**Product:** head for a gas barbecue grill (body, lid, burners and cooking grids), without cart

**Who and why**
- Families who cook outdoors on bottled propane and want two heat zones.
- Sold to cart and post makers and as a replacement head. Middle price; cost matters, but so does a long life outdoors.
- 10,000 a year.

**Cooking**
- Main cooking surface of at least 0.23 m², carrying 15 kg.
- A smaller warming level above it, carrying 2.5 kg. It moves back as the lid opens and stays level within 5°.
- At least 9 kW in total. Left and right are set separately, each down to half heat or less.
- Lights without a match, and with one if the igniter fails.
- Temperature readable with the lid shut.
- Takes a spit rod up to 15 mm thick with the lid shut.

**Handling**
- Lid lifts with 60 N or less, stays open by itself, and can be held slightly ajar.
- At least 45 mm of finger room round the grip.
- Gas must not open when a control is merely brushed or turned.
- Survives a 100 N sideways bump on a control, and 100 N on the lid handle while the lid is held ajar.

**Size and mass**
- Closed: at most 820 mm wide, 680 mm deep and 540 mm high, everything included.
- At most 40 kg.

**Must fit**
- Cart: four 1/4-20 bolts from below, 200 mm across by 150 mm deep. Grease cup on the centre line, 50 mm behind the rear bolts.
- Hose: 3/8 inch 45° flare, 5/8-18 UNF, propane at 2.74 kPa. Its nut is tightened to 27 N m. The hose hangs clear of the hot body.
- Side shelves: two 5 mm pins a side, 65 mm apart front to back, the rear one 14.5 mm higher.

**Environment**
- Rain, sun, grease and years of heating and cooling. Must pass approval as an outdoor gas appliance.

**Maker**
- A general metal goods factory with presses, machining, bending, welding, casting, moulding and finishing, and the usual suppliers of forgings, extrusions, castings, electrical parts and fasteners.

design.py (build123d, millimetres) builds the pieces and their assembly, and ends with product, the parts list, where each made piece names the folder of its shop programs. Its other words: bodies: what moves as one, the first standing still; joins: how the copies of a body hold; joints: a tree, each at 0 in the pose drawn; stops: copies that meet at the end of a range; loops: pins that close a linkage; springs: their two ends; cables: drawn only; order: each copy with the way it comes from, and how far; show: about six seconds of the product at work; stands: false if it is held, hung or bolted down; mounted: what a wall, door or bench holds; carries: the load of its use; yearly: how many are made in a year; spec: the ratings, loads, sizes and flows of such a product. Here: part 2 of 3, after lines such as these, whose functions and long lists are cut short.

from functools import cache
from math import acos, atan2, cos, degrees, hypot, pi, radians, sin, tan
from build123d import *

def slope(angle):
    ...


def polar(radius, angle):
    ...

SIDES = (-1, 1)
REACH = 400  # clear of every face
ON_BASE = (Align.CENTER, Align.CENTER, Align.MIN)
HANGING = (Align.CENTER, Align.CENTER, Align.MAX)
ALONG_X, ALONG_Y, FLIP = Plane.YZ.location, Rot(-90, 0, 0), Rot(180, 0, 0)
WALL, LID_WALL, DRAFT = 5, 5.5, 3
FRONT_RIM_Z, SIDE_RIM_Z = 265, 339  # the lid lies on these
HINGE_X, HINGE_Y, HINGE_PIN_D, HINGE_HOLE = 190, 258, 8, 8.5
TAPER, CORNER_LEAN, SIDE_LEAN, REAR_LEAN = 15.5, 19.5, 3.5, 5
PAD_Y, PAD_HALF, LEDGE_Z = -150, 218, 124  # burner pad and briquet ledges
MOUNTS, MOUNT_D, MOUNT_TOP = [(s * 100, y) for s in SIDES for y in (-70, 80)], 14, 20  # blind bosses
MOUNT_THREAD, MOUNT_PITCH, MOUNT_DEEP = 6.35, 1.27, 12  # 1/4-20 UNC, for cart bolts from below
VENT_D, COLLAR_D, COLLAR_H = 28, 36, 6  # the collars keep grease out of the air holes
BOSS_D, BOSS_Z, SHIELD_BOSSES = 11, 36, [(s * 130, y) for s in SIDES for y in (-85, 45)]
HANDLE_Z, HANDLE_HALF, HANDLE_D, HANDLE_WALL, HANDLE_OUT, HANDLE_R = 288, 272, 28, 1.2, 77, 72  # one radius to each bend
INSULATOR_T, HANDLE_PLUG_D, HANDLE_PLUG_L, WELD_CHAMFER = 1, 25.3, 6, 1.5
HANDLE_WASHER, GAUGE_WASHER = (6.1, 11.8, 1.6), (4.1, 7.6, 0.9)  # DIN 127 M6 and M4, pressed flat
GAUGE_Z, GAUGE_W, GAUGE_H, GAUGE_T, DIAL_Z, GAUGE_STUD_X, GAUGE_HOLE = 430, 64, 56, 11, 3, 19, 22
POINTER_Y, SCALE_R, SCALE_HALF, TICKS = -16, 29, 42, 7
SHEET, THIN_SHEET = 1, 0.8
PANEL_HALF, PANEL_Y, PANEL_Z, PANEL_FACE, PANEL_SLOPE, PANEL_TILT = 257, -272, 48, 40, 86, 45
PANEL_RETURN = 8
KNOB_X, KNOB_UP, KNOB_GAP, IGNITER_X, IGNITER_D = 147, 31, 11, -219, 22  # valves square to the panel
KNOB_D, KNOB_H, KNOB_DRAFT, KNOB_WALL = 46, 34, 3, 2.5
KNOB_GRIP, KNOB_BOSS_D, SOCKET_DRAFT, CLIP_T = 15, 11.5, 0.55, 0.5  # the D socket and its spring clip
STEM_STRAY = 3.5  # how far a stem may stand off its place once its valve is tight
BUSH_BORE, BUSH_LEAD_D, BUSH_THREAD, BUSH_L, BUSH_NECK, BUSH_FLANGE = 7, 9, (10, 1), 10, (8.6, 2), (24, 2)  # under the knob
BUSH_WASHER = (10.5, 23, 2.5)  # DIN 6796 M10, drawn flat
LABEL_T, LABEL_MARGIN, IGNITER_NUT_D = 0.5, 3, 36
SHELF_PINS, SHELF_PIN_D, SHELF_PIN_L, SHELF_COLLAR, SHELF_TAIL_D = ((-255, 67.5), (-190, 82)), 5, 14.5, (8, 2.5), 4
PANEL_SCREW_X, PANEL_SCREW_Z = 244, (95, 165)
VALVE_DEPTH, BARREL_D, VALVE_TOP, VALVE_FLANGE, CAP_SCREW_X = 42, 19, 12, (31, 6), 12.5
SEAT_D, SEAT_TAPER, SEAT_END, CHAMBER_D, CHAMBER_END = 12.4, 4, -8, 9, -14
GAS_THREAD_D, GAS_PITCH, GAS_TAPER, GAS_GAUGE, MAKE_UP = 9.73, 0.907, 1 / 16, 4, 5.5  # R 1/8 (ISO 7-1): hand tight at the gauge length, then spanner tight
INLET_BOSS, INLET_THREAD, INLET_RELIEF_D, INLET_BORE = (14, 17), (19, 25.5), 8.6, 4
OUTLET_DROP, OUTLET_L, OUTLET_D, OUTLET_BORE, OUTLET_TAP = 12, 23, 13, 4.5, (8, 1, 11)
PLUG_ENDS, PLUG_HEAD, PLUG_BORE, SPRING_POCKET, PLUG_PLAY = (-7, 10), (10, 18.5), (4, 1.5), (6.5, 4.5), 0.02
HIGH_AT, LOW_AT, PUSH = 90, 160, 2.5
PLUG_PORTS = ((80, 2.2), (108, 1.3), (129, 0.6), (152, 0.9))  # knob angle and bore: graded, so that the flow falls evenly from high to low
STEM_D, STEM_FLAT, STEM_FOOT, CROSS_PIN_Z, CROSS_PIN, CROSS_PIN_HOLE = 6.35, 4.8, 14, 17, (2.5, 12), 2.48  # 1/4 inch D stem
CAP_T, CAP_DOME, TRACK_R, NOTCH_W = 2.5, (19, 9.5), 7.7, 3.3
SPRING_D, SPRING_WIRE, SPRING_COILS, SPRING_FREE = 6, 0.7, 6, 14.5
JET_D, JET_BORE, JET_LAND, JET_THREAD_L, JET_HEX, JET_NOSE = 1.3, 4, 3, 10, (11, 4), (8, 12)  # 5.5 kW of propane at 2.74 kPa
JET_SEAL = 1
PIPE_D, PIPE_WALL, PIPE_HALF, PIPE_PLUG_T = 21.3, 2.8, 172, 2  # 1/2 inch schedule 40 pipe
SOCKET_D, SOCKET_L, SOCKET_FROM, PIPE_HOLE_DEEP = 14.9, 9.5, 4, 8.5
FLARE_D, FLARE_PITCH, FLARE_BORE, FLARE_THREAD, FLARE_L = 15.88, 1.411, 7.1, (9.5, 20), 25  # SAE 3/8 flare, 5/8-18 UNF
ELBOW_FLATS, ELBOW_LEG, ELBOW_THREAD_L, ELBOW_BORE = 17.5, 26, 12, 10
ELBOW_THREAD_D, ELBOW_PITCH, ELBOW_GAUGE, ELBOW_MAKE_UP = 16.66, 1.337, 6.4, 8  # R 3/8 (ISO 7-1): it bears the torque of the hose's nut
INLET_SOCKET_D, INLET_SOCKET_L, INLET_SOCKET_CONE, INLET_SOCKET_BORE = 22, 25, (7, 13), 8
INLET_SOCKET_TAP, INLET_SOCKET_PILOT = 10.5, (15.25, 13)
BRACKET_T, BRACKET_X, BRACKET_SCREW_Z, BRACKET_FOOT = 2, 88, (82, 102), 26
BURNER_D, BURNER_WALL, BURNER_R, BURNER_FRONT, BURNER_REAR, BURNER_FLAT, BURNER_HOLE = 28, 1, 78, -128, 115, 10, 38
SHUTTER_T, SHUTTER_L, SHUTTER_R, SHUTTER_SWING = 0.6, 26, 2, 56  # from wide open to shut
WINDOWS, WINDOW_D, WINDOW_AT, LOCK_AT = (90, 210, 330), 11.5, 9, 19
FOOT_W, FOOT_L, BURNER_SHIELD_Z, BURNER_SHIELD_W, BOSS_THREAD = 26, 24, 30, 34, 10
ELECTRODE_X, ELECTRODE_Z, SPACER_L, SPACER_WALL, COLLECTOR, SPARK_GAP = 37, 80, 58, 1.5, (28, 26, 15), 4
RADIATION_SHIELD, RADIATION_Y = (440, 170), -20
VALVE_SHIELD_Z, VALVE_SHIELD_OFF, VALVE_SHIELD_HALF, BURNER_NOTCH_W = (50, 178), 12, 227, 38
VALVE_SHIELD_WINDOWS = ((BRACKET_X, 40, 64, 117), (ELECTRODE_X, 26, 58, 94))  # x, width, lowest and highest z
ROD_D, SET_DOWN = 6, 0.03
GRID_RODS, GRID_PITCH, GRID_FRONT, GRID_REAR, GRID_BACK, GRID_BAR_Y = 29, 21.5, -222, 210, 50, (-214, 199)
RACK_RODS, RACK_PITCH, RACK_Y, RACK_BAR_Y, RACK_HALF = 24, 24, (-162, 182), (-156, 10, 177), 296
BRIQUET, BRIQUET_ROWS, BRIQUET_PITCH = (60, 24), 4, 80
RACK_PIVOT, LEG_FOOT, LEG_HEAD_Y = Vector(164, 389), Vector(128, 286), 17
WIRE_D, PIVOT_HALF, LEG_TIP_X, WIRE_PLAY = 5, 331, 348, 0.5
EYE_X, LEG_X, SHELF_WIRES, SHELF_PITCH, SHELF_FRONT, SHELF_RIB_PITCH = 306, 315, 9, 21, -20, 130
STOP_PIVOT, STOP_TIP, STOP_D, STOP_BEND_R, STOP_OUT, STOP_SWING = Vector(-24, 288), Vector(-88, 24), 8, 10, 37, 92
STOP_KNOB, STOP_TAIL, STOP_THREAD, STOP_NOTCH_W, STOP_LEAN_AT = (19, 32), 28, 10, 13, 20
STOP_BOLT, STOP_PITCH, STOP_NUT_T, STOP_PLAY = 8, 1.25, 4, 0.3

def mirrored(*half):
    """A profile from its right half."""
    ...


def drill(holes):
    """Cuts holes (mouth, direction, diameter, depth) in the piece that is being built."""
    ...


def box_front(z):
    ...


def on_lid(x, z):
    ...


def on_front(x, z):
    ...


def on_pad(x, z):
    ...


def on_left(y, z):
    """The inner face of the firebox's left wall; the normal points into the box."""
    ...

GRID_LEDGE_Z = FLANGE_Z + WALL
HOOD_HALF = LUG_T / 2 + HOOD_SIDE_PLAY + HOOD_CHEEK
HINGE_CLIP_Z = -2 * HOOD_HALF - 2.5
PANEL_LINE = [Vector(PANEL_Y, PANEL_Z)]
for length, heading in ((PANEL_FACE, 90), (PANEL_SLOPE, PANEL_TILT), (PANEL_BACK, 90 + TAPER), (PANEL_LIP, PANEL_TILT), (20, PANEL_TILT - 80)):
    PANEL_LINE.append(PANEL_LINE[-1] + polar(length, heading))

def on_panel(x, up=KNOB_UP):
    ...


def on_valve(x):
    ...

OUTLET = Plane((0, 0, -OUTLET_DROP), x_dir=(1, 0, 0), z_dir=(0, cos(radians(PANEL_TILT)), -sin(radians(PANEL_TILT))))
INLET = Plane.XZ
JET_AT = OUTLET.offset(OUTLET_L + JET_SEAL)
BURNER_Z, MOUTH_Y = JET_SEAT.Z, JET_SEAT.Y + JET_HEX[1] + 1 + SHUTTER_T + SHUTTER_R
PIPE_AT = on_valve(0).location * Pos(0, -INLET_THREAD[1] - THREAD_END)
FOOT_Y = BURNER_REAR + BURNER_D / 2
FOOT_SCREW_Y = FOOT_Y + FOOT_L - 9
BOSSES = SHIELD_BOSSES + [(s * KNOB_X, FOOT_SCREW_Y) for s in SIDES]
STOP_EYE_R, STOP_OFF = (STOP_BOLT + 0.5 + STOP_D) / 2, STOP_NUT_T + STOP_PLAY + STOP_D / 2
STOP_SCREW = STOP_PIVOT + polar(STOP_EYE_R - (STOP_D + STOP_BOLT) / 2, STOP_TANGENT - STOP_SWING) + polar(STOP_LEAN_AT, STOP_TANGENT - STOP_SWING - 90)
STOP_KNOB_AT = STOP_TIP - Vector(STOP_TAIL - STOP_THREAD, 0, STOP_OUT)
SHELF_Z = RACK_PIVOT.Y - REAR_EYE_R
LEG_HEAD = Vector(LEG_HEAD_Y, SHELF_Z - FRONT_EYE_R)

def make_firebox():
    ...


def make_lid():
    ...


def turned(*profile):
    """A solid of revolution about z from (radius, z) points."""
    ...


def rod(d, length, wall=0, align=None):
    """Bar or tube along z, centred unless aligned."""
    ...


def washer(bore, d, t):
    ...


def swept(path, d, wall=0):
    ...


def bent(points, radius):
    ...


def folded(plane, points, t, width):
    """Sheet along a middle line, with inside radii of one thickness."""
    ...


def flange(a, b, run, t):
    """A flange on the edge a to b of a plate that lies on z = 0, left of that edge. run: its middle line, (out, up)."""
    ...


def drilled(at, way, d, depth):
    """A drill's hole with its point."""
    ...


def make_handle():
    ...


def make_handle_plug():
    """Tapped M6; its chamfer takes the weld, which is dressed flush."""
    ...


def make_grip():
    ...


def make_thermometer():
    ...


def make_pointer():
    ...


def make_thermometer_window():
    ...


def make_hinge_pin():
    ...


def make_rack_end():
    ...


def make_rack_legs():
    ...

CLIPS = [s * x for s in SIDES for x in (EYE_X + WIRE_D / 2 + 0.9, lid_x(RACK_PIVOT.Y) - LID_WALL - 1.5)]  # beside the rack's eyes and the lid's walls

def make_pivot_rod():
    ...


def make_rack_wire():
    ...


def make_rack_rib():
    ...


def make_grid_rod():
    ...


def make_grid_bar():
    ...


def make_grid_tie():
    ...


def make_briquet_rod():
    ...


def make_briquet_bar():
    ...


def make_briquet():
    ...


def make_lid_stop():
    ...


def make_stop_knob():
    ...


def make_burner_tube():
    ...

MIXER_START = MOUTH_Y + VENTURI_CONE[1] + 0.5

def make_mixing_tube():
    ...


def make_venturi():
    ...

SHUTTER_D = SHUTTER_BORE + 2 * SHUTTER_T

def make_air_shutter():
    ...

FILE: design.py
def make_burner_foot():
    y, z = FOOT_Y + SHEET / 2, BOSS_Z - BURNER_Z + SHEET / 2
    with BuildPart() as foot:
        add(folded(Plane.YZ, [(y, 5), (y, z), (FOOT_Y + FOOT_L, z)], SHEET, FOOT_W))
        with Locations((0, FOOT_SCREW_Y)):
            Hole(2.75)
    return foot.part

def make_burner_shield():
    """A band over the burner's bend, on a leg that shares the foot's screw."""
    centre, drop = Vector(0, BURNER_REAR - BURNER_R), BOSS_Z + SHEET - BURNER_Z - BURNER_SHIELD_Z
    outer = (BURNER_R + BURNER_D / 2 - 1) / cos(radians(18))
    edge = centre.Y + outer * cos(radians(18))
    with BuildPart() as shield:
        with BuildSketch():
            Polygon(*[centre + polar(outer, a) for a in range(0, 181, 36)],
                    *[centre + polar(outer - BURNER_SHIELD_W, a) for a in range(180, -1, -36)], align=None)
        extrude(amount=SHEET)
        add(flange((FOOT_W / 2, edge), (-FOOT_W / 2, edge), [(3, 0), (3, drop), (FOOT_Y + FOOT_L - edge, drop)], SHEET))
        with Locations((0, FOOT_SCREW_Y)):
            Hole(2.75)
    return shield.part


def make_radiation_shield():
    width, depth = RADIATION_SHIELD
    lip = polar(14, 35)
    section = mirrored((-depth / 2 - lip.X, lip.Y), (-depth / 2, 0))
    with BuildPart() as shield:
        add(folded(Plane.YZ, [(RADIATION_Y + y, z + THIN_SHEET / 2) for y, z in section], THIN_SHEET, width))
        with Locations(*[(s * KNOB_X, RADIATION_Y) for s in SIDES]), GridLocations(48, 80, 3, 2):
            Hole(VENT_D / 2)
        with Locations(*SHIELD_BOSSES):
            Hole(3)
    return shield.part


# Ignition; z runs along the electrode out of the firebox, y is up

def make_collector():
    width, depth, roof = COLLECTOR
    with BuildPart() as box:
        with BuildSketch():
            Rectangle(width - 4 * THIN_SHEET, depth - 3)
        extrude(amount=THIN_SHEET)
        x, y, out = width / 2 - 2 * THIN_SHEET, (depth - 3) / 2, 2.5 * THIN_SHEET
        add(flange((x, y), (-x, y), [(3, 0), (3, -roof - 12)], THIN_SHEET))
        for s in SIDES:
            add(flange((s * x, -s * (y - 1.5)), (s * x, s * (y - 1.5)), [(out, 0), (out, -9)], THIN_SHEET))
        with Locations((0, 3 + y - roof)):
            Hole(4.2)
    return box.part


def make_spacer():
    return rod(12, SPACER_L, SPACER_WALL, HANGING)


def make_earth_lug():
    with BuildPart() as lug:
        with BuildSketch():
            RectangleRounded(16, 18, 4)
            Circle(4.2, mode=Mode.SUBTRACT)
        extrude(amount=THIN_SHEET)
        add(flange((3.15, 9), (-3.15, 9), [(3, 0), (3, 11)], THIN_SHEET))  # a 6.3 mm push-on tab
    return lug.part


COLLECTOR_AT = -WALL - SPACER_L - THIN_SHEET


def make_electrode():
    """Steel ferrule with an M8 thread round a ceramic, the terminal outside and the tip under the collector's roof."""
    tip = COLLECTOR[2] - THIN_SHEET / 2 - SPARK_GAP
    with BuildPart() as electrode:
        add(turned((0, 22), (1.2, 22), (1.2, 14), (3, 14), (3, 8), (4, 8), (4, COLLECTOR_AT), (6, COLLECTOR_AT), (6, COLLECTOR_AT - 2),
                   (3, COLLECTOR_AT - 2), (3, COLLECTOR_AT - 10), (0, COLLECTOR_AT - 10)))
        add(swept(bent([(0, 0, COLLECTOR_AT - 9), (0, 0, COLLECTOR_AT - 18), (0, tip, COLLECTOR_AT - 18)], 3), 2))
    return electrode.part


IGNITER_BOX, IGNITER_LEADS, IGNITER_NECK, CELL_L = (66, 28, 26), (8, 24, 40), 16, 50.3  # takes an AA cell


def make_igniter():
    with BuildPart() as igniter:
        add(turned((0, -20), (15, -20), (15, -SHEET), (IGNITER_D / 2, -SHEET), (IGNITER_D / 2, IGNITER_NECK), (0, IGNITER_NECK)))
        with Locations((18, 0, -16)):
            Box(*IGNITER_BOX, align=HANGING)
        with Locations(*[(x, 0, -16 - IGNITER_BOX[2]) for x in IGNITER_LEADS]):
            Cylinder(1.2, 7, align=HANGING)
        with Locations((0, 0, IGNITER_NECK + 1)):
            Hole(7.4, CELL_L)
    return igniter.part


def make_igniter_nut():
    return washer(IGNITER_D, IGNITER_NUT_D, 6.5)


def make_igniter_cap():
    return turned((IGNITER_D / 2, 7), (14.5, 7), (14.5, 23), (10.6, 23), (10.6, 19), (0, 19), (0, 17), (IGNITER_D / 2, 17))


def make_igniter_button():
    return turned((0, 21), (10.5, 21), (10.5, 27), (10, 27.5), (0, 27.5))


# Valves and manifold

def seat_r(z):
    return SEAT_D / 2 - (VALVE_TOP - z) * slope(SEAT_TAPER)


def pipe_thread(start, end, d=GAS_THREAD_D, gauge=GAS_GAUGE):
    """The outline of a taper thread, from its large end to its chamfered tip."""
    r = lambda z: (d + (end - z - gauge) * GAS_TAPER) / 2
    return [(r(start), start), (r(end - 0.7), end - 0.7), (r(end) - 0.7, end)]


def valve_forging(stock):
    """The body's outside, with stock on the three faces that are machined and on the inlet's thread."""
    flange_d, flange_t = VALVE_FLANGE
    cone = lambda r: stock and r * slope(6)
    with BuildPart() as body:
        add(turned((0, CHAMBER_END), (BARREL_D / 2, CHAMBER_END), (BARREL_D / 2, VALVE_TOP - flange_t - 1), (flange_d / 2, VALVE_TOP - flange_t),
                   (flange_d / 2, VALVE_TOP + stock), (0, VALVE_TOP + stock + cone(flange_d / 2))))
        with Locations((0, 0, CHAMBER_END)):
            Sphere(BARREL_D / 2, arc_size2=0, align=HANGING)
        r, (relief, end) = INLET_BOSS[0] / 2, INLET_THREAD
        tail = [(r, end + stock), (0, end + stock + cone(r))] if stock else [
            (r, INLET_BOSS[1]), (INLET_RELIEF_D / 2, INLET_BOSS[1]), (INLET_RELIEF_D / 2, relief), *pipe_thread(relief, end), (0, end)]
        add(INLET * turned((0, 0), (r, 0), *tail))
        add(OUTLET * turned((0, 0), (OUTLET_D / 2, 0), (OUTLET_D / 2, OUTLET_L + stock), (0, OUTLET_L + stock + cone(OUTLET_D / 2))))
    return body.part


def make_valve_body():
    thread, _, deep = OUTLET_TAP
    with BuildPart() as body:
        add(valve_forging(0))
        mouth = OUTLET.offset(OUTLET_L).origin
        add([turned((0, SEAT_END), (seat_r(SEAT_END), SEAT_END), (seat_r(VALVE_TOP), VALVE_TOP), (0, VALVE_TOP)),
             drilled((0, 0, 0), (0, 0, -1), CHAMBER_D, -CHAMBER_END), drilled((0, -INLET_THREAD[1], 0), (0, 1, 0), INLET_BORE, INLET_THREAD[1] - 2),
             drilled(mouth, -OUTLET.z_dir, OUTLET_BORE, OUTLET_L), drilled(mouth, -OUTLET.z_dir, thread - 1, deep + 2)], mode=Mode.SUBTRACT)
        drill([(mouth, -OUTLET.z_dir, thread, deep), *[(Vector(s * CAP_SCREW_X, 0, VALVE_TOP), Vector(0, 0, -1), 3, 8) for s in SIDES]])
    return body.part


def plug_ports():
    """The inlet is at -90 degrees; turning the knob brings the ports to it one after another."""
    return [(polar(seat_r(0), -90 - at), -polar(1, -90 - at), d, seat_r(0)) for at, d in PLUG_PORTS]

SLOT_W, SLOT_FLOOR = CROSS_PIN[0] + 0.1, CROSS_PIN_Z - CROSS_PIN[0] / 2 - PUSH


def make_valve_plug():
    (low, high), (head_d, top) = PLUG_ENDS, PLUG_HEAD
    with BuildPart() as plug:
        add(turned((0, low), (seat_r(low) - PLUG_PLAY, low), (seat_r(high) - PLUG_PLAY, high), (head_d / 2, high), (head_d / 2, top),
                   (SPRING_POCKET[0] / 2, top), (SPRING_POCKET[0] / 2, SPRING_POCKET[1]), (0, SPRING_POCKET[1])))
        add(drilled((0, 0, low), (0, 0, 1), PLUG_BORE[0], PLUG_BORE[1] - low), mode=Mode.SUBTRACT)
        drill(plug_ports())
        with Locations((0, 0, SLOT_FLOOR)):
            Box(SLOT_W, 20, 20, align=ON_BASE, mode=Mode.SUBTRACT)
    return plug.part


KNOB_Z = VALVE_DEPTH + KNOB_GAP
STEM_TOP, FLAT_L = KNOB_Z + KNOB_H - KNOB_WALL, KNOB_GRIP + 3


def make_valve_stem():
    with BuildPart() as stem:
        with Locations((0, 0, STEM_FOOT)):
            Cylinder(STEM_D / 2, STEM_TOP - STEM_FOOT, align=ON_BASE)
        with Locations((0, STEM_FLAT - STEM_D / 2, STEM_TOP)):
            Box(10, 10, FLAT_L, align=(Align.CENTER, Align.MIN, Align.MAX), mode=Mode.SUBTRACT)
        with Locations(Pos(0, 0, CROSS_PIN_Z) * Rot(90, 0, 0)):
            Hole(CROSS_PIN_HOLE / 2)
    return stem.part


def valve_cap_room():
    """Room for the plug's head, and the cross pin's track from off to low with a deeper notch at off; z = 0 lies on the body."""
    notch = CROSS_PIN_Z + CROSS_PIN[0] / 2 - VALVE_TOP
    with BuildPart() as room:
        with BuildSketch():
            Circle(PLUG_HEAD[0] / 2 + 0.6)
        extrude(amount=PLUG_HEAD[1] + 0.5 - VALVE_TOP, taper=DRAFT)
        with BuildSketch():
            Polygon((0, 0), *[polar(20, 90 + LOW_AT * k / 4) for k in range(5)], align=None)
            with PolarLocations(5, 2, 90, LOW_AT, endpoint=True):
                Rectangle(10, SLOT_W + 0.3)
            Circle(TRACK_R, mode=Mode.INTERSECT)
        extrude(amount=notch - PUSH + 0.3, taper=DRAFT)
        with BuildSketch():
            with Locations((0, TRACK_R / 2)):
                Rectangle(NOTCH_W, TRACK_R + 0.2)
        extrude(amount=notch, taper=DRAFT)
    return room.part


def make_valve_cap():
    dome_d, dome_h = CAP_DOME
    with BuildPart() as cap:
        for d, height in ((VALVE_FLANGE[0], CAP_T), (dome_d, dome_h)):
            with BuildSketch():
                Circle(d / 2)
            extrude(amount=height, taper=2)
        add(valve_cap_room(), mode=Mode.SUBTRACT)
        Hole(SPRING_POCKET[0] / 2)
        with Locations(*[(s * CAP_SCREW_X, 0) for s in SIDES]):
            Hole(1.7)
    return cap.part


def make_valve_spring():
    return rod(SPRING_D, STEM_FOOT - SPRING_POCKET[1], SPRING_WIRE, ON_BASE)


JET_TIP = JET_HEX[1] + JET_NOSE[1]


def make_orifice():
    r = OUTLET_TAP[0] / 2
    with BuildPart() as jet:
        add(turned((0, -JET_THREAD_L), (r - 0.7, -JET_THREAD_L), (r, 0.7 - JET_THREAD_L), (r, -2), (r - 0.75, -2), (r - 0.75, 0), (JET_NOSE[0] / 2, 0),
                   (JET_NOSE[0] / 2, JET_TIP), (0, JET_TIP)))
        with BuildSketch():
            RegularPolygon(JET_HEX[0] / 2, 6, major_radius=False)
        extrude(amount=JET_HEX[1])
        add(drilled((0, 0, -JET_THREAD_L), (0, 0, 1), JET_BORE, JET_THREAD_L + JET_TIP - JET_LAND), mode=Mode.SUBTRACT)
        Hole(JET_D / 2)
    return jet.part


SOCKETS = [*[Plane((s * KNOB_X, 0, 0), z_dir=(0, 1, 0)) for s in SIDES], Plane((0, 0, 0), z_dir=OUTLET.z_dir)]  # two valves, and the inlet at the back


def pipe_holes():
    return [(at.offset(PIPE_D / 2).origin, -at.z_dir, SOCKET_D + 0.1, PIPE_HOLE_DEEP) for at in SOCKETS]


def make_manifold_pipe():
    with BuildPart() as pipe:
        add(Plane.YZ * rod(PIPE_D, 2 * PIPE_HALF, PIPE_WALL))
        drill(pipe_holes())
    return pipe.part


def make_valve_socket():
    return washer(GAS_THREAD_D, SOCKET_D, SOCKET_L)


def make_inlet_socket():
    """Its spigot is welded into the pipe; the cone above it leaves room for the torch."""
    (start, end), (pilot, deep), mouth = INLET_SOCKET_CONE, INLET_SOCKET_PILOT, Vector(0, 0, INLET_SOCKET_L)
    with BuildPart() as socket:
        add(turned((0, 0), (SOCKET_D / 2, 0), (SOCKET_D / 2, start), (INLET_SOCKET_D / 2, end), (INLET_SOCKET_D / 2, INLET_SOCKET_L), (0, INLET_SOCKET_L)))
        Hole(INLET_SOCKET_BORE / 2)
        add(drilled(mouth, (0, 0, -1), pilot, deep), mode=Mode.SUBTRACT)
        drill([(mouth, Vector(0, 0, -1), ELBOW_THREAD_D, INLET_SOCKET_TAP)])
    return socket.part


def make_pipe_plug():
    return rod(PIPE_D - 2 * PIPE_WALL - 0.3, PIPE_PLUG_T, align=ON_BASE)


def make_gas_inlet():
    """A flare elbow with spanner flats: the 45 degree nose is along z, the pipe thread along y."""
    r, (start, end), nose, neck = FLARE_D / 2, FLARE_THREAD, FLARE_BORE / 2 + 0.4, 6.7
    with BuildPart() as elbow:
        Box(ELBOW_FLATS, ELBOW_FLATS, ELBOW_FLATS)
        add(turned((0, 0), (neck, 0), (neck, start), (r, start), (r, end - r + neck), (neck, end), (neck, FLARE_L - neck + nose), (nose, FLARE_L), (0, FLARE_L)))
        tail = pipe_thread(ELBOW_LEG - ELBOW_THREAD_L, ELBOW_LEG, ELBOW_THREAD_D, ELBOW_GAUGE)
        add(ALONG_Y * turned((0, 0), (tail[0][0], 0), *tail, (0, ELBOW_LEG)))
        add([drilled((0, 0, FLARE_L), (0, 0, -1), FLARE_BORE, FLARE_L + 3), drilled((0, ELBOW_LEG, 0), (0, -1, 0), ELBOW_BORE, ELBOW_LEG)], mode=Mode.SUBTRACT)
    return elbow.part


def on_bracket(x):
    """The bracket's web: x runs up the pad, y out from it."""
    pad = on_pad(x - BRACKET_FOOT / 2 - 2, BRACKET_SCREW_Z[0])
    return Plane(pad.origin, x_dir=pad.y_dir, z_dir=(1, 0, 0))


def make_manifold_bracket():
    pipe = on_bracket(0).to_local_coords(PIPE_AT.position)
    span, edge, eye = (BRACKET_SCREW_Z[1] - BRACKET_SCREW_Z[0]) / cos(radians(DRAFT)), 2 * BRACKET_T + 1, PIPE_D / 2 + 5
    with BuildPart() as bracket:
        with BuildSketch() as web:
            Polygon((-10, edge), (span + 10, edge), (span + 10, 16), (pipe.X + eye, pipe.Y - eye), (pipe.X + eye, pipe.Y + eye),
                    (pipe.X - eye, pipe.Y + eye), (pipe.X - eye, pipe.Y - eye), (-10, 16), align=None)
            fillet(web.vertices().filter_by_position(Axis.Y, 10, REACH), 10)
            with Locations((pipe.X, pipe.Y)):
                Circle(PIPE_D / 2 + 0.2, mode=Mode.SUBTRACT)
        extrude(amount=BRACKET_T)
        add(flange((-10, edge), (span + 10, edge), [(edge - BRACKET_T / 2, 0), (edge - BRACKET_T / 2, BRACKET_FOOT - 2)], BRACKET_T))
        drill([(Vector(x, 0, BRACKET_FOOT / 2 + 2), Vector(0, 1, 0), 6, BRACKET_T + 1) for x in (0, span)])
    return bracket.part


# Control panel

def make_valve_shield():
    """Stands off the front wall on two ears, between the burner pad and the valves; z = 0 is that wall."""
    up = lambda z, off=VALVE_SHIELD_OFF: (z - VALVE_SHIELD_Z[0]) / cos(radians(TAPER)) + off * slope(TAPER)
    high, t = up(VALVE_SHIELD_Z[1], 0), THIN_SHEET
    half = [(VALVE_SHIELD_HALF, VALVE_SHIELD_OFF), (VALVE_SHIELD_HALF, t / 2), (PANEL_HALF, t / 2)]
    with BuildPart() as shield:
        add(folded(Plane.XZ.offset(-high / 2), [(-x, z) for x, z in half[::-1]] + half, t, high))
        with BuildSketch():  # notches for the air shutters, windows for brackets and electrodes
            with Locations(*[(s * KNOB_X, 0) for s in SIDES]):
                RectangleRounded(BURNER_NOTCH_W, 2 * up(BURNER_Z) + BURNER_NOTCH_W, 15)
            for x, width, low, top in VALVE_SHIELD_WINDOWS:
                with Locations(*[(s * x, up((low + top) / 2)) for s in SIDES]):
                    RectangleRounded(width, up(top) - up(low), 5)
        extrude(amount=20, mode=Mode.SUBTRACT)
        with Locations(*[(s * PANEL_SCREW_X, up(z, 0)) for s in SIDES for z in PANEL_SCREW_Z]):
            Hole(3)
    return shield.part


KNOB_HOLE = BUSH_NECK[0] + 2 * STEM_STRAY
PANEL_HOLES = ((-KNOB_X, KNOB_HOLE), (KNOB_X, KNOB_HOLE), (IGNITER_X, IGNITER_D + 0.4))


def make_panel():
    """Its lower edge is turned in; the knobs cover wide holes, in which the stem bushes are clamped wherever the valves come tight."""
    foot = PANEL_LINE[0] - Vector(0, SHEET / 2)
    with BuildPart() as panel:
        add(folded(Plane.YZ, [foot + Vector(PANEL_RETURN, 0), foot, *PANEL_LINE[1:]], SHEET, 2 * PANEL_HALF))
        drill([(on_panel(x).origin, -on_panel(x).z_dir, d, 3) for x, d in PANEL_HOLES])
    return panel.part


def make_stem_bush():
    """Takes a knob's side load into the panel. Its flange lies behind the sheet at z = 0, and its neck floats in the hole until the nut is tight."""
    r, (neck_d, neck_l), (flange_d, flange_t) = BUSH_THREAD[0] / 2, BUSH_NECK, BUSH_FLANGE
    with BuildPart() as bush:
        add(turned((0, -flange_t), (flange_d / 2, -flange_t), (flange_d / 2, 0), (neck_d / 2, 0), (neck_d / 2, neck_l), (r, neck_l),
                   (r, BUSH_L - 0.7), (r - 0.7, BUSH_L), (0, BUSH_L)))
        with Locations(Pos(0, 0, -flange_t) * FLIP):
            CounterSinkHole(BUSH_BORE / 2, BUSH_LEAD_D / 2, counter_sink_angle=90)
    return bush.part


def make_left_panel_end():
    """A plate inside the panel's section, with two tabs for spot welds and a flange toward the firebox."""
    gap = THIN_SHEET / cos(radians(TAPER))
    wall = [Vector(box_front(z) - gap, z) for z in (PANEL_Z, PANEL_LINE[-1].Y - 5)]
    line = [PANEL_LINE[0] + Vector(SHEET / 2, 0)]
    for a, b, c in zip(PANEL_LINE, PANEL_LINE[1:], PANEL_LINE[2:]):
        u, v = [(q - p).normalized().cross(Vector(0, 0, 1)) for p, q in ((a, b), (b, c))]
        line.append(b + (u + v) * (SHEET / 2 / (1 + u.dot(v))))
    line.append(line[-1] + polar(24, PANEL_TILT - 80))
    wall[1] = Vector(box_front(line[-1].Y - 3) - gap, line[-1].Y - 3)
    with BuildPart() as end:
        with BuildSketch() as plate:
            Polygon(*wall, *line[::-1], align=None)
            fillet(plate.vertices(), 2 * SHEET)
        extrude(amount=SHEET)
        for a, b, margin, height in ((line[1], line[0], 8, 12), (line[2], line[1], 12, 12), (*wall, 10, 24)):
            along = (b - a).normalized()
            inward = Vector(0, 0, 1).cross(along)
            with BuildSketch(Plane((a + b) / 2, x_dir=along, z_dir=(0, 0, 1))):  # bend reliefs
                Rectangle((b - a).length - 2 * margin + 3 * SHEET, 6 * SHEET)
            extrude(amount=SHEET, mode=Mode.SUBTRACT)
            add(flange(a + along * margin + inward * 3 * SHEET, b - along * margin + inward * 3 * SHEET, [(2.5 * SHEET, 0), (2.5 * SHEET, height)], SHEET))
        with Locations(*SHELF_PINS):
            Hole(SHELF_TAIL_D / 2 + 0.05)
    with BuildPart() as placed:
        add(Plane.YZ.offset(-PANEL_HALF) * end.part)
        drill([(p.origin, p.z_dir, 6.4, 4) for p in (on_front(-PANEL_SCREW_X, z) for z in PANEL_SCREW_Z)])
    return placed.part


def make_right_panel_end():
    return make_left_panel_end().mirror(Plane.YZ)


def shelf_pin_profile(riveted=True):
    (collar_d, collar_h), r, tail = SHELF_COLLAR, SHELF_PIN_D / 2, SHELF_TAIL_D / 2
    end = [(0, -SHEET - 1.2), (1.5 * tail, -SHEET - 1.2), (1.5 * tail, -SHEET), (tail, -SHEET)] if riveted else [(0, -SHEET - 2.7), (tail, -SHEET - 2.7)]
    return [*end, (tail, 0), (collar_d / 2, 0), (collar_d / 2, collar_h), (r, collar_h), (r, SHELF_PIN_L - 0.4), (r - 0.4, SHELF_PIN_L), (0, SHELF_PIN_L)]


def make_shelf_pin(riveted=True):
    return turned(*shelf_pin_profile(riveted))


def make_label():
    with BuildPart() as label:
        with BuildSketch():
            with Locations((0, PANEL_SLOPE / 2 - KNOB_UP)):
                RectangleRounded(2 * (PANEL_HALF - LABEL_MARGIN), PANEL_SLOPE - 2 * LABEL_MARGIN, 6)
            with Locations(*[(s * KNOB_X, 0) for s in SIDES]):  # the bushes' washers and the igniter's nut clamp bare steel
                Circle(BUSH_WASHER[1] / 2 + STEM_STRAY, mode=Mode.SUBTRACT)
            with Locations((IGNITER_X, 0)):
                Circle(IGNITER_NUT_D / 2 + 0.5, mode=Mode.SUBTRACT)
        extrude(amount=LABEL_T)
    return label.part


def knob_form(inset):
    """A cone with a grip bar, and a shoulder that falls away on each side of it."""
    r = KNOB_D / 2 - inset
    with BuildPart() as form:
        Cone(r, r - KNOB_H * slope(KNOB_DRAFT), KNOB_H, align=ON_BASE)
        with BuildSketch(Plane.XZ) as section:
            Polygon(*mirrored((30, -10), (30, 12), (17, 18), (8.5, 21), (7, KNOB_H)), align=None)
            if inset:
                offset(amount=-inset, kind=Kind.INTERSECTION)
            fillet(section.vertices().filter_by_position(Axis.X, -10, 10), 0.8)
        extrude(amount=KNOB_D, both=True, mode=Mode.INTERSECT)
    return form.part


def stem_section(grow):
    with BuildSketch() as section:
        Circle(STEM_D / 2 + grow)
        with Locations((0, STEM_FLAT - STEM_D / 2 + grow)):
            Rectangle(10, 10, align=(Align.CENTER, Align.MIN), mode=Mode.SUBTRACT)
    return section.sketch


def make_knob_clip():
    """A slit D sleeve of spring steel: two barbs bite into the knob, and a tongue presses on the stem's flat."""
    r = STEM_D / 2 + CLIP_T
    with BuildPart() as clip:
        extrude(stem_section(CLIP_T), amount=KNOB_GRIP - 1, taper=SOCKET_DRAFT)  # sprung out to the socket's draft
        with BuildSketch(Plane.XZ):
            Polygon(*mirrored((r + 0.25, 3), (r - 0.2, 6)), align=None)
        extrude(amount=0.75, both=True)
        extrude(stem_section(0), amount=KNOB_GRIP, mode=Mode.SUBTRACT)
        with BuildSketch(Plane.YZ), Locations((STEM_FLAT - STEM_D / 2, KNOB_GRIP / 2)):
            Polygon((0.1, -5), (0.1, 5), (-0.2, 0), align=None)
        extrude(amount=1.5, both=True)
        with Locations((0, -r)):
            Box(1.5, 2, KNOB_GRIP, align=ON_BASE, mode=Mode.SUBTRACT)
    return clip.part


def make_knob():
    mouth = KNOB_H - KNOB_WALL - KNOB_GRIP
    with BuildPart() as knob:
        add(knob_form(0))
        add(knob_form(KNOB_WALL), mode=Mode.SUBTRACT)
        with Locations((0, 0, mouth)):
            Cone(KNOB_BOSS_D / 2, KNOB_BOSS_D / 2 + 0.5, KNOB_GRIP + 0.5, align=ON_BASE)
        extrude(Pos(0, 0, mouth) * stem_section(CLIP_T), amount=KNOB_GRIP, taper=SOCKET_DRAFT, mode=Mode.SUBTRACT)
        with BuildSketch(Plane.XY.offset(KNOB_H)):  # index mark
            with Locations((0, 17)):
                Rectangle(1.6, 5)
        extrude(amount=-0.5, taper=15, mode=Mode.SUBTRACT)
    return knob.part


# Standard parts

def pan_screw(d, length):
    head, height = {2.9: (5.5, 2.4), 3: (5.6, 2.4), 5: (9.5, 3.7), 6: (12, 4.6), 8: (16, 6)}[d]
    return turned((0, -length), (d / 2, -length), (d / 2, 0), (head / 2, 0), (head / 2, 0.45 * height), (0.3 * head, height), (0, height))


def nut(d, height):
    with BuildPart() as hexagon:
        with BuildSketch():
            RegularPolygon({4: 7, 5: 8, 6: 10, 8: 13, 10: 16}[d] / 2, 6, major_radius=False)
            Circle(d / 2, mode=Mode.SUBTRACT)
        extrude(amount=height)
    return hexagon.part


def clinch_nut():
    return turned((2.5, -0.9), (3.2, -0.9), (3.2, 0), (4.35, 0), (4.35, 2), (2.5, 2))


def aa_cell():
    return turned((0, 0), (7.15, 0), (7.15, CELL_L - 1.2), (2.55, CELL_L - 1.2), (2.55, CELL_L), (0, CELL_L))


def bridge_pin(d, wire):
    """One leg passes through a pin of diameter d, the other springs over it."""
    h = (d + wire) / 2
    return swept(bent([(1.3 * d, 0), (-1.7 * d, 0), (-1.7 * d, h), (0.45 * h, h), (0.9 * h, 0.55 * h), (1.3 * d, h)], 0.45 * h), wire)


def row(count, pitch, centre=0):
    return [centre + (k - (count - 1) / 2) * pitch for k in range(count)]


GRID_Z, BRIQUET_ROD_Z = GRID_LEDGE_Z + 1.5 * ROD_D - SET_DOWN, LEDGE_Z + 1.5 * ROD_D - SET_DOWN
gauge_at, handle_at, igniter_at = on_lid(0, GAUGE_Z).location, on_lid(0, HANDLE_Z).location, on_panel(IGNITER_X).location
gauge_studs = [gauge_at * Pos(s * GAUGE_STUD_X, 0, -LID_WALL) * FLIP for s in SIDES]
pointer_at = gauge_at * Pos(0, POINTER_Y, DIAL_Z)
stop_at, stop_screw_at = on_left(STOP_PIVOT.X, STOP_PIVOT.Y).location, on_left(STOP_SCREW.X, STOP_SCREW.Y).location
handle_ends = [handle_at * Pos(s * HANDLE_HALF, 0) for s in SIDES]
hinges = [Pos(s * (HINGE_X + HOOD_HALF + 0.5), HINGE_Y, SIDE_RIM_Z) * Plane((0, 0, 0), x_dir=(0, -1, 0), z_dir=(s, 0, 0)).location for s in SIDES]
valves = [on_valve(s * KNOB_X).location for s in SIDES]
bushes = [on_panel(s * KNOB_X).location for s in SIDES]
inlet_at = Pos(PIPE_AT.position + Vector(0, SOCKET_FROM + INLET_SOCKET_L - ELBOW_MAKE_UP + ELBOW_LEG)) * FLIP  # the hose hangs plumb, clear of the firebox
burners = [Pos(s * KNOB_X, 0, BURNER_Z) for s in SIDES]
mouths = [at * Pos(0, MOUTH_Y) * ALONG_Y for at in burners]
electrodes = [on_pad(s * ELECTRODE_X, ELECTRODE_Z).location for s in SIDES]
bracket_screws = [on_pad(s * BRACKET_X, z).location for s in SIDES for z in BRACKET_SCREW_Z]
panel_screws = [on_front(s * PANEL_SCREW_X, z).location for s in SIDES for z in PANEL_SCREW_Z]

pivot_at = Pos(0, RACK_PIVOT.X, RACK_PIVOT.Y) * ALONG_X
shelf_y = row(SHELF_WIRES, SHELF_PITCH, SHELF_FRONT + (SHELF_WIRES - 1) * SHELF_PITCH / 2)
grid_bars = [Pos(0, y, GRID_LEDGE_Z + ROD_D / 2) * ALONG_X for y in GRID_BAR_Y]
grid_ties = [Pos(0, y, z) * ALONG_X for y, z in ((0, GRID_LEDGE_Z + ROD_D / 2), (GRID_REAR - ROD_D + SET_DOWN, GRID_Z + GRID_BACK - ROD_D))]
briquets = [Pos(x, y, BRIQUET_ROD_Z + ROD_D / 2) for x in row(RACK_RODS // 3, 3 * RACK_PITCH) for y in row(BRIQUET_ROWS, BRIQUET_PITCH, sum(RACK_Y) / 2)]


def copies(piece, places):
    return [place * piece for place in places]


if __name__ == "__main__":
    assembly = Compound(children=[
        make_firebox(),  # Firebox-1
        make_lid(),  # Lid-1
        *copies(make_hinge_pin(), hinges),  # Hinge pin
        *copies(bridge_pin(HINGE_PIN_D, 1.6), [at * Pos(0, 0, HINGE_CLIP_Z) for at in hinges]),  # Hinge clip
        handle_at * make_handle(),  # Handle-1
        handle_at * Pos(0, 0, HANDLE_OUT) * ALONG_X * make_grip(),  # Grip-1
        *copies(make_handle_plug(), [at * Pos(0, 0, INSULATOR_T) for at in handle_ends]),  # Handle plug
        *copies(washer(6.4, HANDLE_D, INSULATOR_T), handle_ends),  # Handle insulator
        *copies(washer(*HANDLE_WASHER), [at * Pos(0, 0, -LID_WALL) * FLIP for at in handle_ends]),  # Handle washer
        *copies(pan_screw(6, 16), [at * Pos(0, 0, -LID_WALL - HANDLE_WASHER[2]) * FLIP for at in handle_ends]),  # Handle screw
        gauge_at * make_thermometer(),  # Thermometer-1
        pointer_at * Rot(0, 0, 90 + SCALE_HALF) * make_pointer(),  # Pointer-1
        gauge_at * Pos(0, 0, GAUGE_T - 1.5) * make_thermometer_window(),  # Thermometer window-1
        *copies(washer(*GAUGE_WASHER), gauge_studs),  # Thermometer washer
        *copies(nut(4, 3.2), [at * Pos(0, 0, GAUGE_WASHER[2]) for at in gauge_studs]),  # Thermometer nut
        pivot_at * make_pivot_rod(),  # Pivot rod-1
        *copies(bridge_pin(WIRE_D, 1.2), [pivot_at * Pos(0, 0, x) * Rot(0, 0, 180) for x in CLIPS]),  # Pivot clip
        *copies(make_rack_end(), [Pos(s * EYE_X, 0) for s in SIDES]),  # Rack end
        *copies(make_rack_wire(), [Pos(0, y, SHELF_Z + WIRE_D - SET_DOWN) * ALONG_X for y in shelf_y]),  # Rack wire
        *copies(make_rack_rib(), [Pos(x, shelf_y[SHELF_WIRES // 2], SHELF_Z) * ALONG_Y for x in row(5, SHELF_RIB_PITCH)]),  # Rack rib
        make_rack_legs(),  # Rack legs-1
        *copies(make_grid_rod(), [Pos(x, 0, GRID_Z) for x in row(GRID_RODS, GRID_PITCH)]),  # Grid rod
        *copies(make_grid_bar(), grid_bars),  # Grid bar
        *copies(make_grid_tie(), grid_ties),  # Grid tie
        *copies(make_briquet_rod(), [Pos(x, sum(RACK_Y) / 2, BRIQUET_ROD_Z) * ALONG_Y for x in row(RACK_RODS, RACK_PITCH)]),  # Briquet rod
        *copies(make_briquet_bar(), [Pos(0, y, LEDGE_Z + ROD_D / 2) * ALONG_X for y in RACK_BAR_Y]),  # Briquet bar
        *copies(make_briquet(), briquets),  # Briquet
        stop_at * make_lid_stop(),  # Lid stop-1
        stop_at * Pos(STOP_KNOB_AT) * Rot(0, -90, 0) * make_stop_knob(),  # Stop knob-1
        stop_at * Pos(0, 0, STOP_OFF + STOP_D / 2 + STOP_PLAY) * pan_screw(STOP_BOLT, 30),  # Stop screw-1
        stop_screw_at * Pos(0, 0, -WALL) * FLIP * pan_screw(STOP_BOLT, 20),  # Rest screw-1
        *copies(nut(STOP_BOLT, STOP_NUT_T), [stop_at, stop_screw_at]),  # Stop nut
        stop_at * Pos(0, 0, -WALL) * FLIP * nut(STOP_BOLT, 8),  # Stop lock nut-1
        Pos(0, 0, BOSS_Z) * make_radiation_shield(),  # Radiation shield-1
        *copies(pan_screw(5, 8), [Pos(x, y, BOSS_Z + THIN_SHEET) for x, y in SHIELD_BOSSES]),  # Shield screw
        *copies(make_burner_tube(), burners),  # Burner tube
        *copies(make_mixing_tube(), [at * Pos(0, MIXER_START) * ALONG_Y for at in burners]),  # Mixing tube
        *copies(make_venturi(), [at * Rot(0, 180, 0) for at in mouths]),  # Venturi
        *copies(make_air_shutter(), [at * Rot(0, 0, -SHUTTER_SWING / 2) for at in mouths]),  # Air shutter
        *copies(pan_screw(2.9, 6.5), [at * Pos(0, SHUTTER_D / 2, LOCK_AT) * ALONG_Y for at in mouths]),  # Shutter screw
        *copies(make_burner_foot(), burners),  # Burner foot
        *copies(make_burner_shield(), [at * Pos(0, 0, BURNER_SHIELD_Z) for at in burners]),  # Burner shield
        *copies(pan_screw(5, 10), [Pos(x, y, BOSS_Z + 2 * SHEET) for x, y in BOSSES[-2:]]),  # Burner screw
        *copies(make_electrode(), electrodes),  # Electrode
        *copies(make_collector(), [at * Pos(0, 0.5, COLLECTOR_AT) for at in electrodes]),  # Collector
        *copies(make_spacer(), [at * Pos(0, 0, -WALL) for at in electrodes]),  # Spacer
        *copies(make_earth_lug(), [at * Rot(0, 0, 180) for at in electrodes]),  # Earth lug
        *copies(nut(8, 6.8), [at * Pos(0, 0, THIN_SHEET) for at in electrodes]),  # Electrode nut
        PIPE_AT * make_manifold_pipe(),  # Manifold pipe-1
        *copies(make_pipe_plug(), [PIPE_AT * Pos(s * PIPE_HALF, 0) * Rot(0, -90 * s, 0) for s in SIDES]),  # Pipe plug
        *copies(make_valve_socket(), [PIPE_AT * at.offset(SOCKET_FROM).location for at in SOCKETS[:2]]),  # Valve socket
        PIPE_AT * SOCKETS[2].offset(SOCKET_FROM).location * make_inlet_socket(),  # Inlet socket-1
        inlet_at * make_gas_inlet(),  # Gas inlet-1
        *copies(make_manifold_bracket(), [on_bracket(s * BRACKET_X).location for s in SIDES]),  # Manifold bracket
        *copies(pan_screw(5, 16), [at * Pos(0, 0, BRACKET_T) for at in bracket_screws]),  # Bracket screw
        *copies(nut(5, 4.7), [at * Pos(0, 0, -WALL) * FLIP for at in bracket_screws]),  # Bracket nut
        *copies(make_valve_body(), valves),  # Valve body
        *copies(make_valve_plug(), valves),  # Valve plug
        *copies(make_valve_spring(), [at * Pos(0, 0, SPRING_POCKET[1]) for at in valves]),  # Valve spring
        *copies(make_valve_stem(), valves),  # Valve stem
        *copies(rod(*CROSS_PIN, align=ON_BASE), [at * Pos(0, TRACK_R - 0.5, CROSS_PIN_Z) * Rot(90, 0, 0) for at in valves]),  # Cross pin
        *copies(make_valve_cap(), [at * Pos(0, 0, VALVE_TOP) for at in valves]),  # Valve cap
        *copies(pan_screw(3, 8), [at * Pos(s * CAP_SCREW_X, 0, VALVE_TOP + CAP_T) for at in valves for s in SIDES]),  # Cap screw
        *copies(washer(8.2, 11.4, JET_SEAL), [at * OUTLET.offset(OUTLET_L).location for at in valves]),  # Orifice seal
        *copies(make_orifice(), [at * JET_AT.location for at in valves]),  # Orifice
        *copies(make_knob(), [at * Pos(0, 0, KNOB_Z) for at in valves]),  # Knob
        *copies(make_knob_clip(), [at * Pos(0, 0, STEM_TOP - KNOB_GRIP) for at in valves]),  # Knob clip
        on_front(0, VALVE_SHIELD_Z[0]).location * make_valve_shield(),  # Valve shield-1
        make_panel(),  # Panel-1
        make_left_panel_end(),  # Left panel end-1
        make_right_panel_end(),  # Right panel end-1
        *copies(make_shelf_pin(), [Pos(s * PANEL_HALF, y, z) * Rot(0, 90 * s, 0) for s in SIDES for y, z in SHELF_PINS]),  # Shelf pin
        *copies(clinch_nut(), [at * Pos(0, 0, THIN_SHEET + SHEET) for at in panel_screws]),  # Panel nut
        *copies(pan_screw(5, 10), [at * Pos(0, 0, -WALL) * FLIP for at in panel_screws]),  # Panel screw
        on_panel(0).location * make_label(),  # Label-1
        *copies(make_stem_bush(), [at * Pos(0, 0, -SHEET) for at in bushes]),  # Stem bush
        *copies(washer(*BUSH_WASHER), bushes),  # Bush washer
        *copies(nut(BUSH_THREAD[0], 5), [at * Pos(0, 0, BUSH_WASHER[2]) for at in bushes]),  # Bush nut
        igniter_at * make_igniter(),  # Igniter-1
        igniter_at * make_igniter_nut(),  # Igniter nut-1
        igniter_at * Pos(0, 0, IGNITER_NECK + 1 - CELL_L) * aa_cell(),  # Cell-1
        igniter_at * make_igniter_cap(),  # Igniter cap-1
        igniter_at * make_igniter_button(),  # Igniter button-1
    ])


def named(name, count):
    return [f"{name}-{k + 1}" for k in range(count)]


def made(name, material, finish="stainless steel", **more):
    return {name: {"folder": name.lower().replace(" ", "_"), "material": material, "finish": finish, **more}}


def thread(d, pitch, start, end, male=False):
    return {"male": male, "d": d, "pitch": pitch, "from": list(start), "to": list(end)}


def put(what, way=(0, 0, 1), travel=40, **more):
    return {"put": [what] if isinstance(what, str) else what, "from": list(way), "travel": travel, **more}


def first(what):
    return {"put": [what] if isinstance(what, str) else what}


def path(what, *moves, **more):
    return {"put": [what] if isinstance(what, str) else what, "path": [list(m) for m in moves], **more}


def group(name, *steps):
    return {"group": name, "steps": list(steps)}


def point(at, *xyz):
    return list((at * Pos(*xyz)).position)


def lead(k, end):
    """From the igniter's terminal k (0 is earth), over the left burner's mouth, to a terminal on the burner pad."""
    return [["frame", point(igniter_at, IGNITER_LEADS[k], 0, -49), -STEM_WAY], ["frame", [-KNOB_X - 25, -196, 100 + 5 * k], RIGHT],
            ["frame", [-BRACKET_X, -196, 108 + 5 * k], RIGHT], ["frame", end, -PAD_WAY]]


STAINLESS, SPRING_STEEL, CASTING = "stainless steel 304", "stainless spring steel 301", "aluminium A380"
UP, LEFT, RIGHT, FRONT, BACK = Vector(0, 0, 1), Vector(-1, 0, 0), Vector(1, 0, 0), Vector(0, -1, 0), Vector(0, 1, 0)
STEM_WAY, PAD_WAY, LID_WAY, WALL_WAY, STOP_WAY = (p.z_dir for p in (on_panel(0), on_pad(0, 0), on_lid(0, 0), on_front(0, 0), on_left(0, SIDE_RIM_Z)))
PORT_WAY, DOWN_LEG, BOTH = on_panel(0).y_dir, Plane.YZ.from_local_coords(LEG_FOOT - LEG_HEAD), ((1, "left"), (2, "right"))
GAUGE, BUTTON = "bimetal grill thermometer 50 to 370 C", "igniter push-button cap M22x1.5 with return spring"

pieces = {}
for name in ("Hinge pin", "Handle", "Pivot rod", "Rack wire", "Rack rib", "Grid rod", "Grid bar", "Grid tie", "Briquet rod", "Briquet bar", "Radiation shield",
             "Burner tube", "Mixing tube", "Venturi", "Air shutter", "Burner foot", "Burner shield", "Collector", "Spacer", "Panel", "Left panel end", "Right panel end"):
    pieces |= made(name, STAINLESS)
pieces |= made("Firebox", CASTING, "black paint", threads=[thread(5, 0.8, (x, y, BOSS_Z), (x, y, BOSS_Z - BOSS_THREAD)) for x, y in BOSSES]
               + [thread(MOUNT_THREAD, MOUNT_PITCH, (x, y, 0), (x, y, MOUNT_DEEP)) for x, y in MOUNTS])
pieces |= made("Lid", CASTING, "black paint") | made("Grip", "foam", "black foam")
pieces |= made("Label", "PC", "dark grey plastic") | made("Knob", "PA6-GF30", "black plastic")
pieces |= made("Handle plug", STAINLESS) | made("Shelf pin", STAINLESS, set=True) | made("Rack end", STAINLESS) | made("Rack legs", STAINLESS, flexible=True)
pieces |= made("Lid stop", STAINLESS, threads=[thread(STOP_D, STOP_PITCH, STOP_KNOB_AT - Vector(STOP_THREAD, 0), STOP_KNOB_AT, True)])
pieces |= made("Valve shield", "stainless steel 430")
pieces |= made("Earth lug", "brass C260", "nickel") | made("Valve spring", STAINLESS)
pieces |= made("Valve socket", "mild steel S235", "black paint", threads=[thread(GAS_THREAD_D, GAS_PITCH, (0, 0, 0), (0, 0, SOCKET_L))])
pieces |= made("Inlet socket", "mild steel S235", "black paint",
               threads=[thread(ELBOW_THREAD_D, ELBOW_PITCH, (0, 0, INLET_SOCKET_L), (0, 0, INLET_SOCKET_L - INLET_SOCKET_TAP))])
for name in ("Manifold pipe", "Pipe plug", "Manifold bracket"):
    pieces |= made(name, "mild steel S235", "black paint")
pieces |= made("Valve body", "brass CW617N", "brass", threads=[
    thread(GAS_THREAD_D, GAS_PITCH, (0, -INLET_THREAD[1], 0), (0, -INLET_THREAD[0], 0), True),
    thread(*OUTLET_TAP[:2], OUTLET.offset(OUTLET_L).origin, OUTLET.offset(OUTLET_L - OUTLET_TAP[2]).origin)])
pieces |= made("Orifice", "brass C360", "brass", threads=[thread(*OUTLET_TAP[:2], (0, 0, -JET_THREAD_L), (0, 0, -2), True)])
pieces |= made("Valve plug", "brass C360", "brass") | made("Valve stem", "brass C360", "brass") | made("Valve cap", "zinc", "zinc")
pieces |= made("Stem bush", "stainless steel 303", threads=[thread(*BUSH_THREAD, (0, 0, BUSH_L), (0, 0, BUSH_NECK[1]), True)])

for name, standard in {"Handle screw": "ISO7045 M6x16", "Thermometer nut": "ISO4032 M4", "Stop screw": "ISO7045 M8x30", "Stop nut": "ISO4035 M8",
                       "Rest screw": "ISO7045 M8x20", "Shield screw": "ISO7045 M5x8", "Burner screw": "ISO7045 M5x10",
                       "Electrode nut": "ISO4032 M8", "Bracket screw": "ISO7045 M5x16", "Bracket nut": "ISO4032 M5",
                       "Cap screw": "ISO7045 M3x8", "Panel screw": "ISO7045 M5x10", "Bush nut": "ISO4035 M10x1"}.items():
    pieces[name] = {"bought": standard, "material": STAINLESS, "finish": "stainless steel"}
pieces |= {
    "Hinge clip": {"bought": "bridge pin 1.6 for 8 mm pins", "material": SPRING_STEEL, "finish": "stainless steel", "flexible": True},
    "Pivot clip": {"bought": "bridge pin 1.2 for 5 mm pins", "material": SPRING_STEEL, "finish": "stainless steel", "flexible": True},
    "Stop lock nut": {"bought": "all-metal lock nut ISO 7042 M8", "material": STAINLESS, "finish": "stainless steel",
                      "threads": [thread(STOP_BOLT, STOP_PITCH, (0, 0, 0), (0, 0, 8))]},
    "Shutter screw": {"bought": "TAPPING 2.9x6.5", "material": "stainless steel 420", "finish": "stainless steel"},  # hardened, to form its thread in stainless sheet
    "Gas inlet": {"bought": "forged brass elbow, SAE 3/8 flare (5/8-18 UNF) x R 3/8", "material": "brass CW617N", "finish": "brass",
                  "threads": [thread(ELBOW_THREAD_D, ELBOW_PITCH, (0, ELBOW_LEG, 0), (0, ELBOW_LEG - ELBOW_THREAD_L, 0), True),
                              thread(FLARE_D, FLARE_PITCH, *[(0, 0, z) for z in FLARE_THREAD], True)]},
    "Cross pin": {"bought": "hardened dowel pin ISO 8734 2.5 m6 x 12", "material": "stainless steel 420", "finish": "stainless steel"},
    "Panel nut": {"bought": "CLINCH M5", "material": "stainless steel 420", "finish": "stainless steel"},  # hardened, to clinch in stainless sheet
    "Knob clip": {"bought": "barbed knob spring clip for a 1/4 inch D stem", "material": SPRING_STEEL, "finish": "stainless steel", "flexible": True},
    "Handle washer": {"bought": "spring lock washer DIN 127 M6", "material": SPRING_STEEL, "finish": "stainless steel"},
    "Thermometer washer": {"bought": "spring lock washer DIN 127 M4", "material": SPRING_STEEL, "finish": "stainless steel"},
    "Bush washer": {"bought": "conical spring washer DIN 6796 M10", "material": SPRING_STEEL, "finish": "stainless steel"},
    "Orifice seal": {"bought": "sealing ring DIN 7603 A 8 x 11.5", "material": "aluminium 1050-H14", "finish": "aluminium"},
    "Handle insulator": {"bought": "mica washer 6.4 x 28 x 1", "material": "mica", "finish": "grey", "grams": 2},
    "Thermometer": {"bought": GAUGE, "material": STAINLESS, "finish": "stainless steel", "grams": 70,
                    "threads": [thread(4, 0.7, (s * GAUGE_STUD_X, 0, 0), (s * GAUGE_STUD_X, 0, -11), True) for s in SIDES]},
    "Pointer": {"bought": GAUGE, "material": STAINLESS, "finish": "red paint", "grams": 0.4},
    "Thermometer window": {"bought": GAUGE, "material": "glass", "finish": "clear", "grams": 7},
    "Briquet": {"bought": "ceramic grill briquet 60 x 60 x 24", "material": "ceramic", "finish": "#8a8178 ceramic", "grams": 110},
    "Stop knob": {"bought": "phenolic pear knob 19 x 32 with M8 brass insert", "material": "bakelite", "finish": "black plastic", "grams": 9,
                  "threads": [thread(STOP_D, STOP_PITCH, (0, 0, 0), (0, 0, STOP_THREAD + 2))]},
    "Electrode": {"bought": "ceramic spark electrode with M8 steel ferrule", "material": "ceramic", "finish": "white ceramic", "grams": 20,
                  "threads": [thread(8, 1.25, (0, 0, 8), (0, 0, -8), True)]},
    "Igniter": {"bought": "electronic spark generator 1.5 V, two outlets and earth", "material": "PBT-GF30", "finish": "black plastic", "grams": 60,
                "threads": [thread(IGNITER_D, 1.5, (0, 0, IGNITER_NECK), (0, 0, -SHEET), True)]},
    "Igniter nut": {"bought": "igniter panel nut M22x1.5", "material": "PBT-GF30", "finish": "black plastic", "grams": 5,
                    "threads": [thread(IGNITER_D, 1.5, (0, 0, 0), (0, 0, 6.5))]},
    "Igniter cap": {"bought": BUTTON, "material": "PBT-GF30", "finish": "black plastic", "grams": 6,
                    "threads": [thread(IGNITER_D, 1.5, (0, 0, 7), (0, 0, 17))]},
    "Igniter button": {"bought": BUTTON, "material": "PBT-GF30", "finish": "black plastic", "grams": 2},
    "Cell": {"bought": "CELL AA"}}

bodies = {"frame": ["Firebox-1"],
          "lid": ["Lid-1", "Handle-1", "Grip-1", "Thermometer-1", "Thermometer window-1", *named("Handle plug", 2), *named("Handle insulator", 2),
                  *named("Handle washer", 2), *named("Handle screw", 2), *named("Thermometer washer", 2), *named("Thermometer nut", 2),
                  "Pivot rod-1", *named("Pivot clip", 4)],
          "rack": [*named("Rack end", 2), *named("Rack wire", SHELF_WIRES), *named("Rack rib", 5)], "legs": ["Rack legs-1"],
          "pointer": ["Pointer-1"], "stop": ["Lid stop-1", "Stop knob-1"], "button": ["Igniter button-1"]}
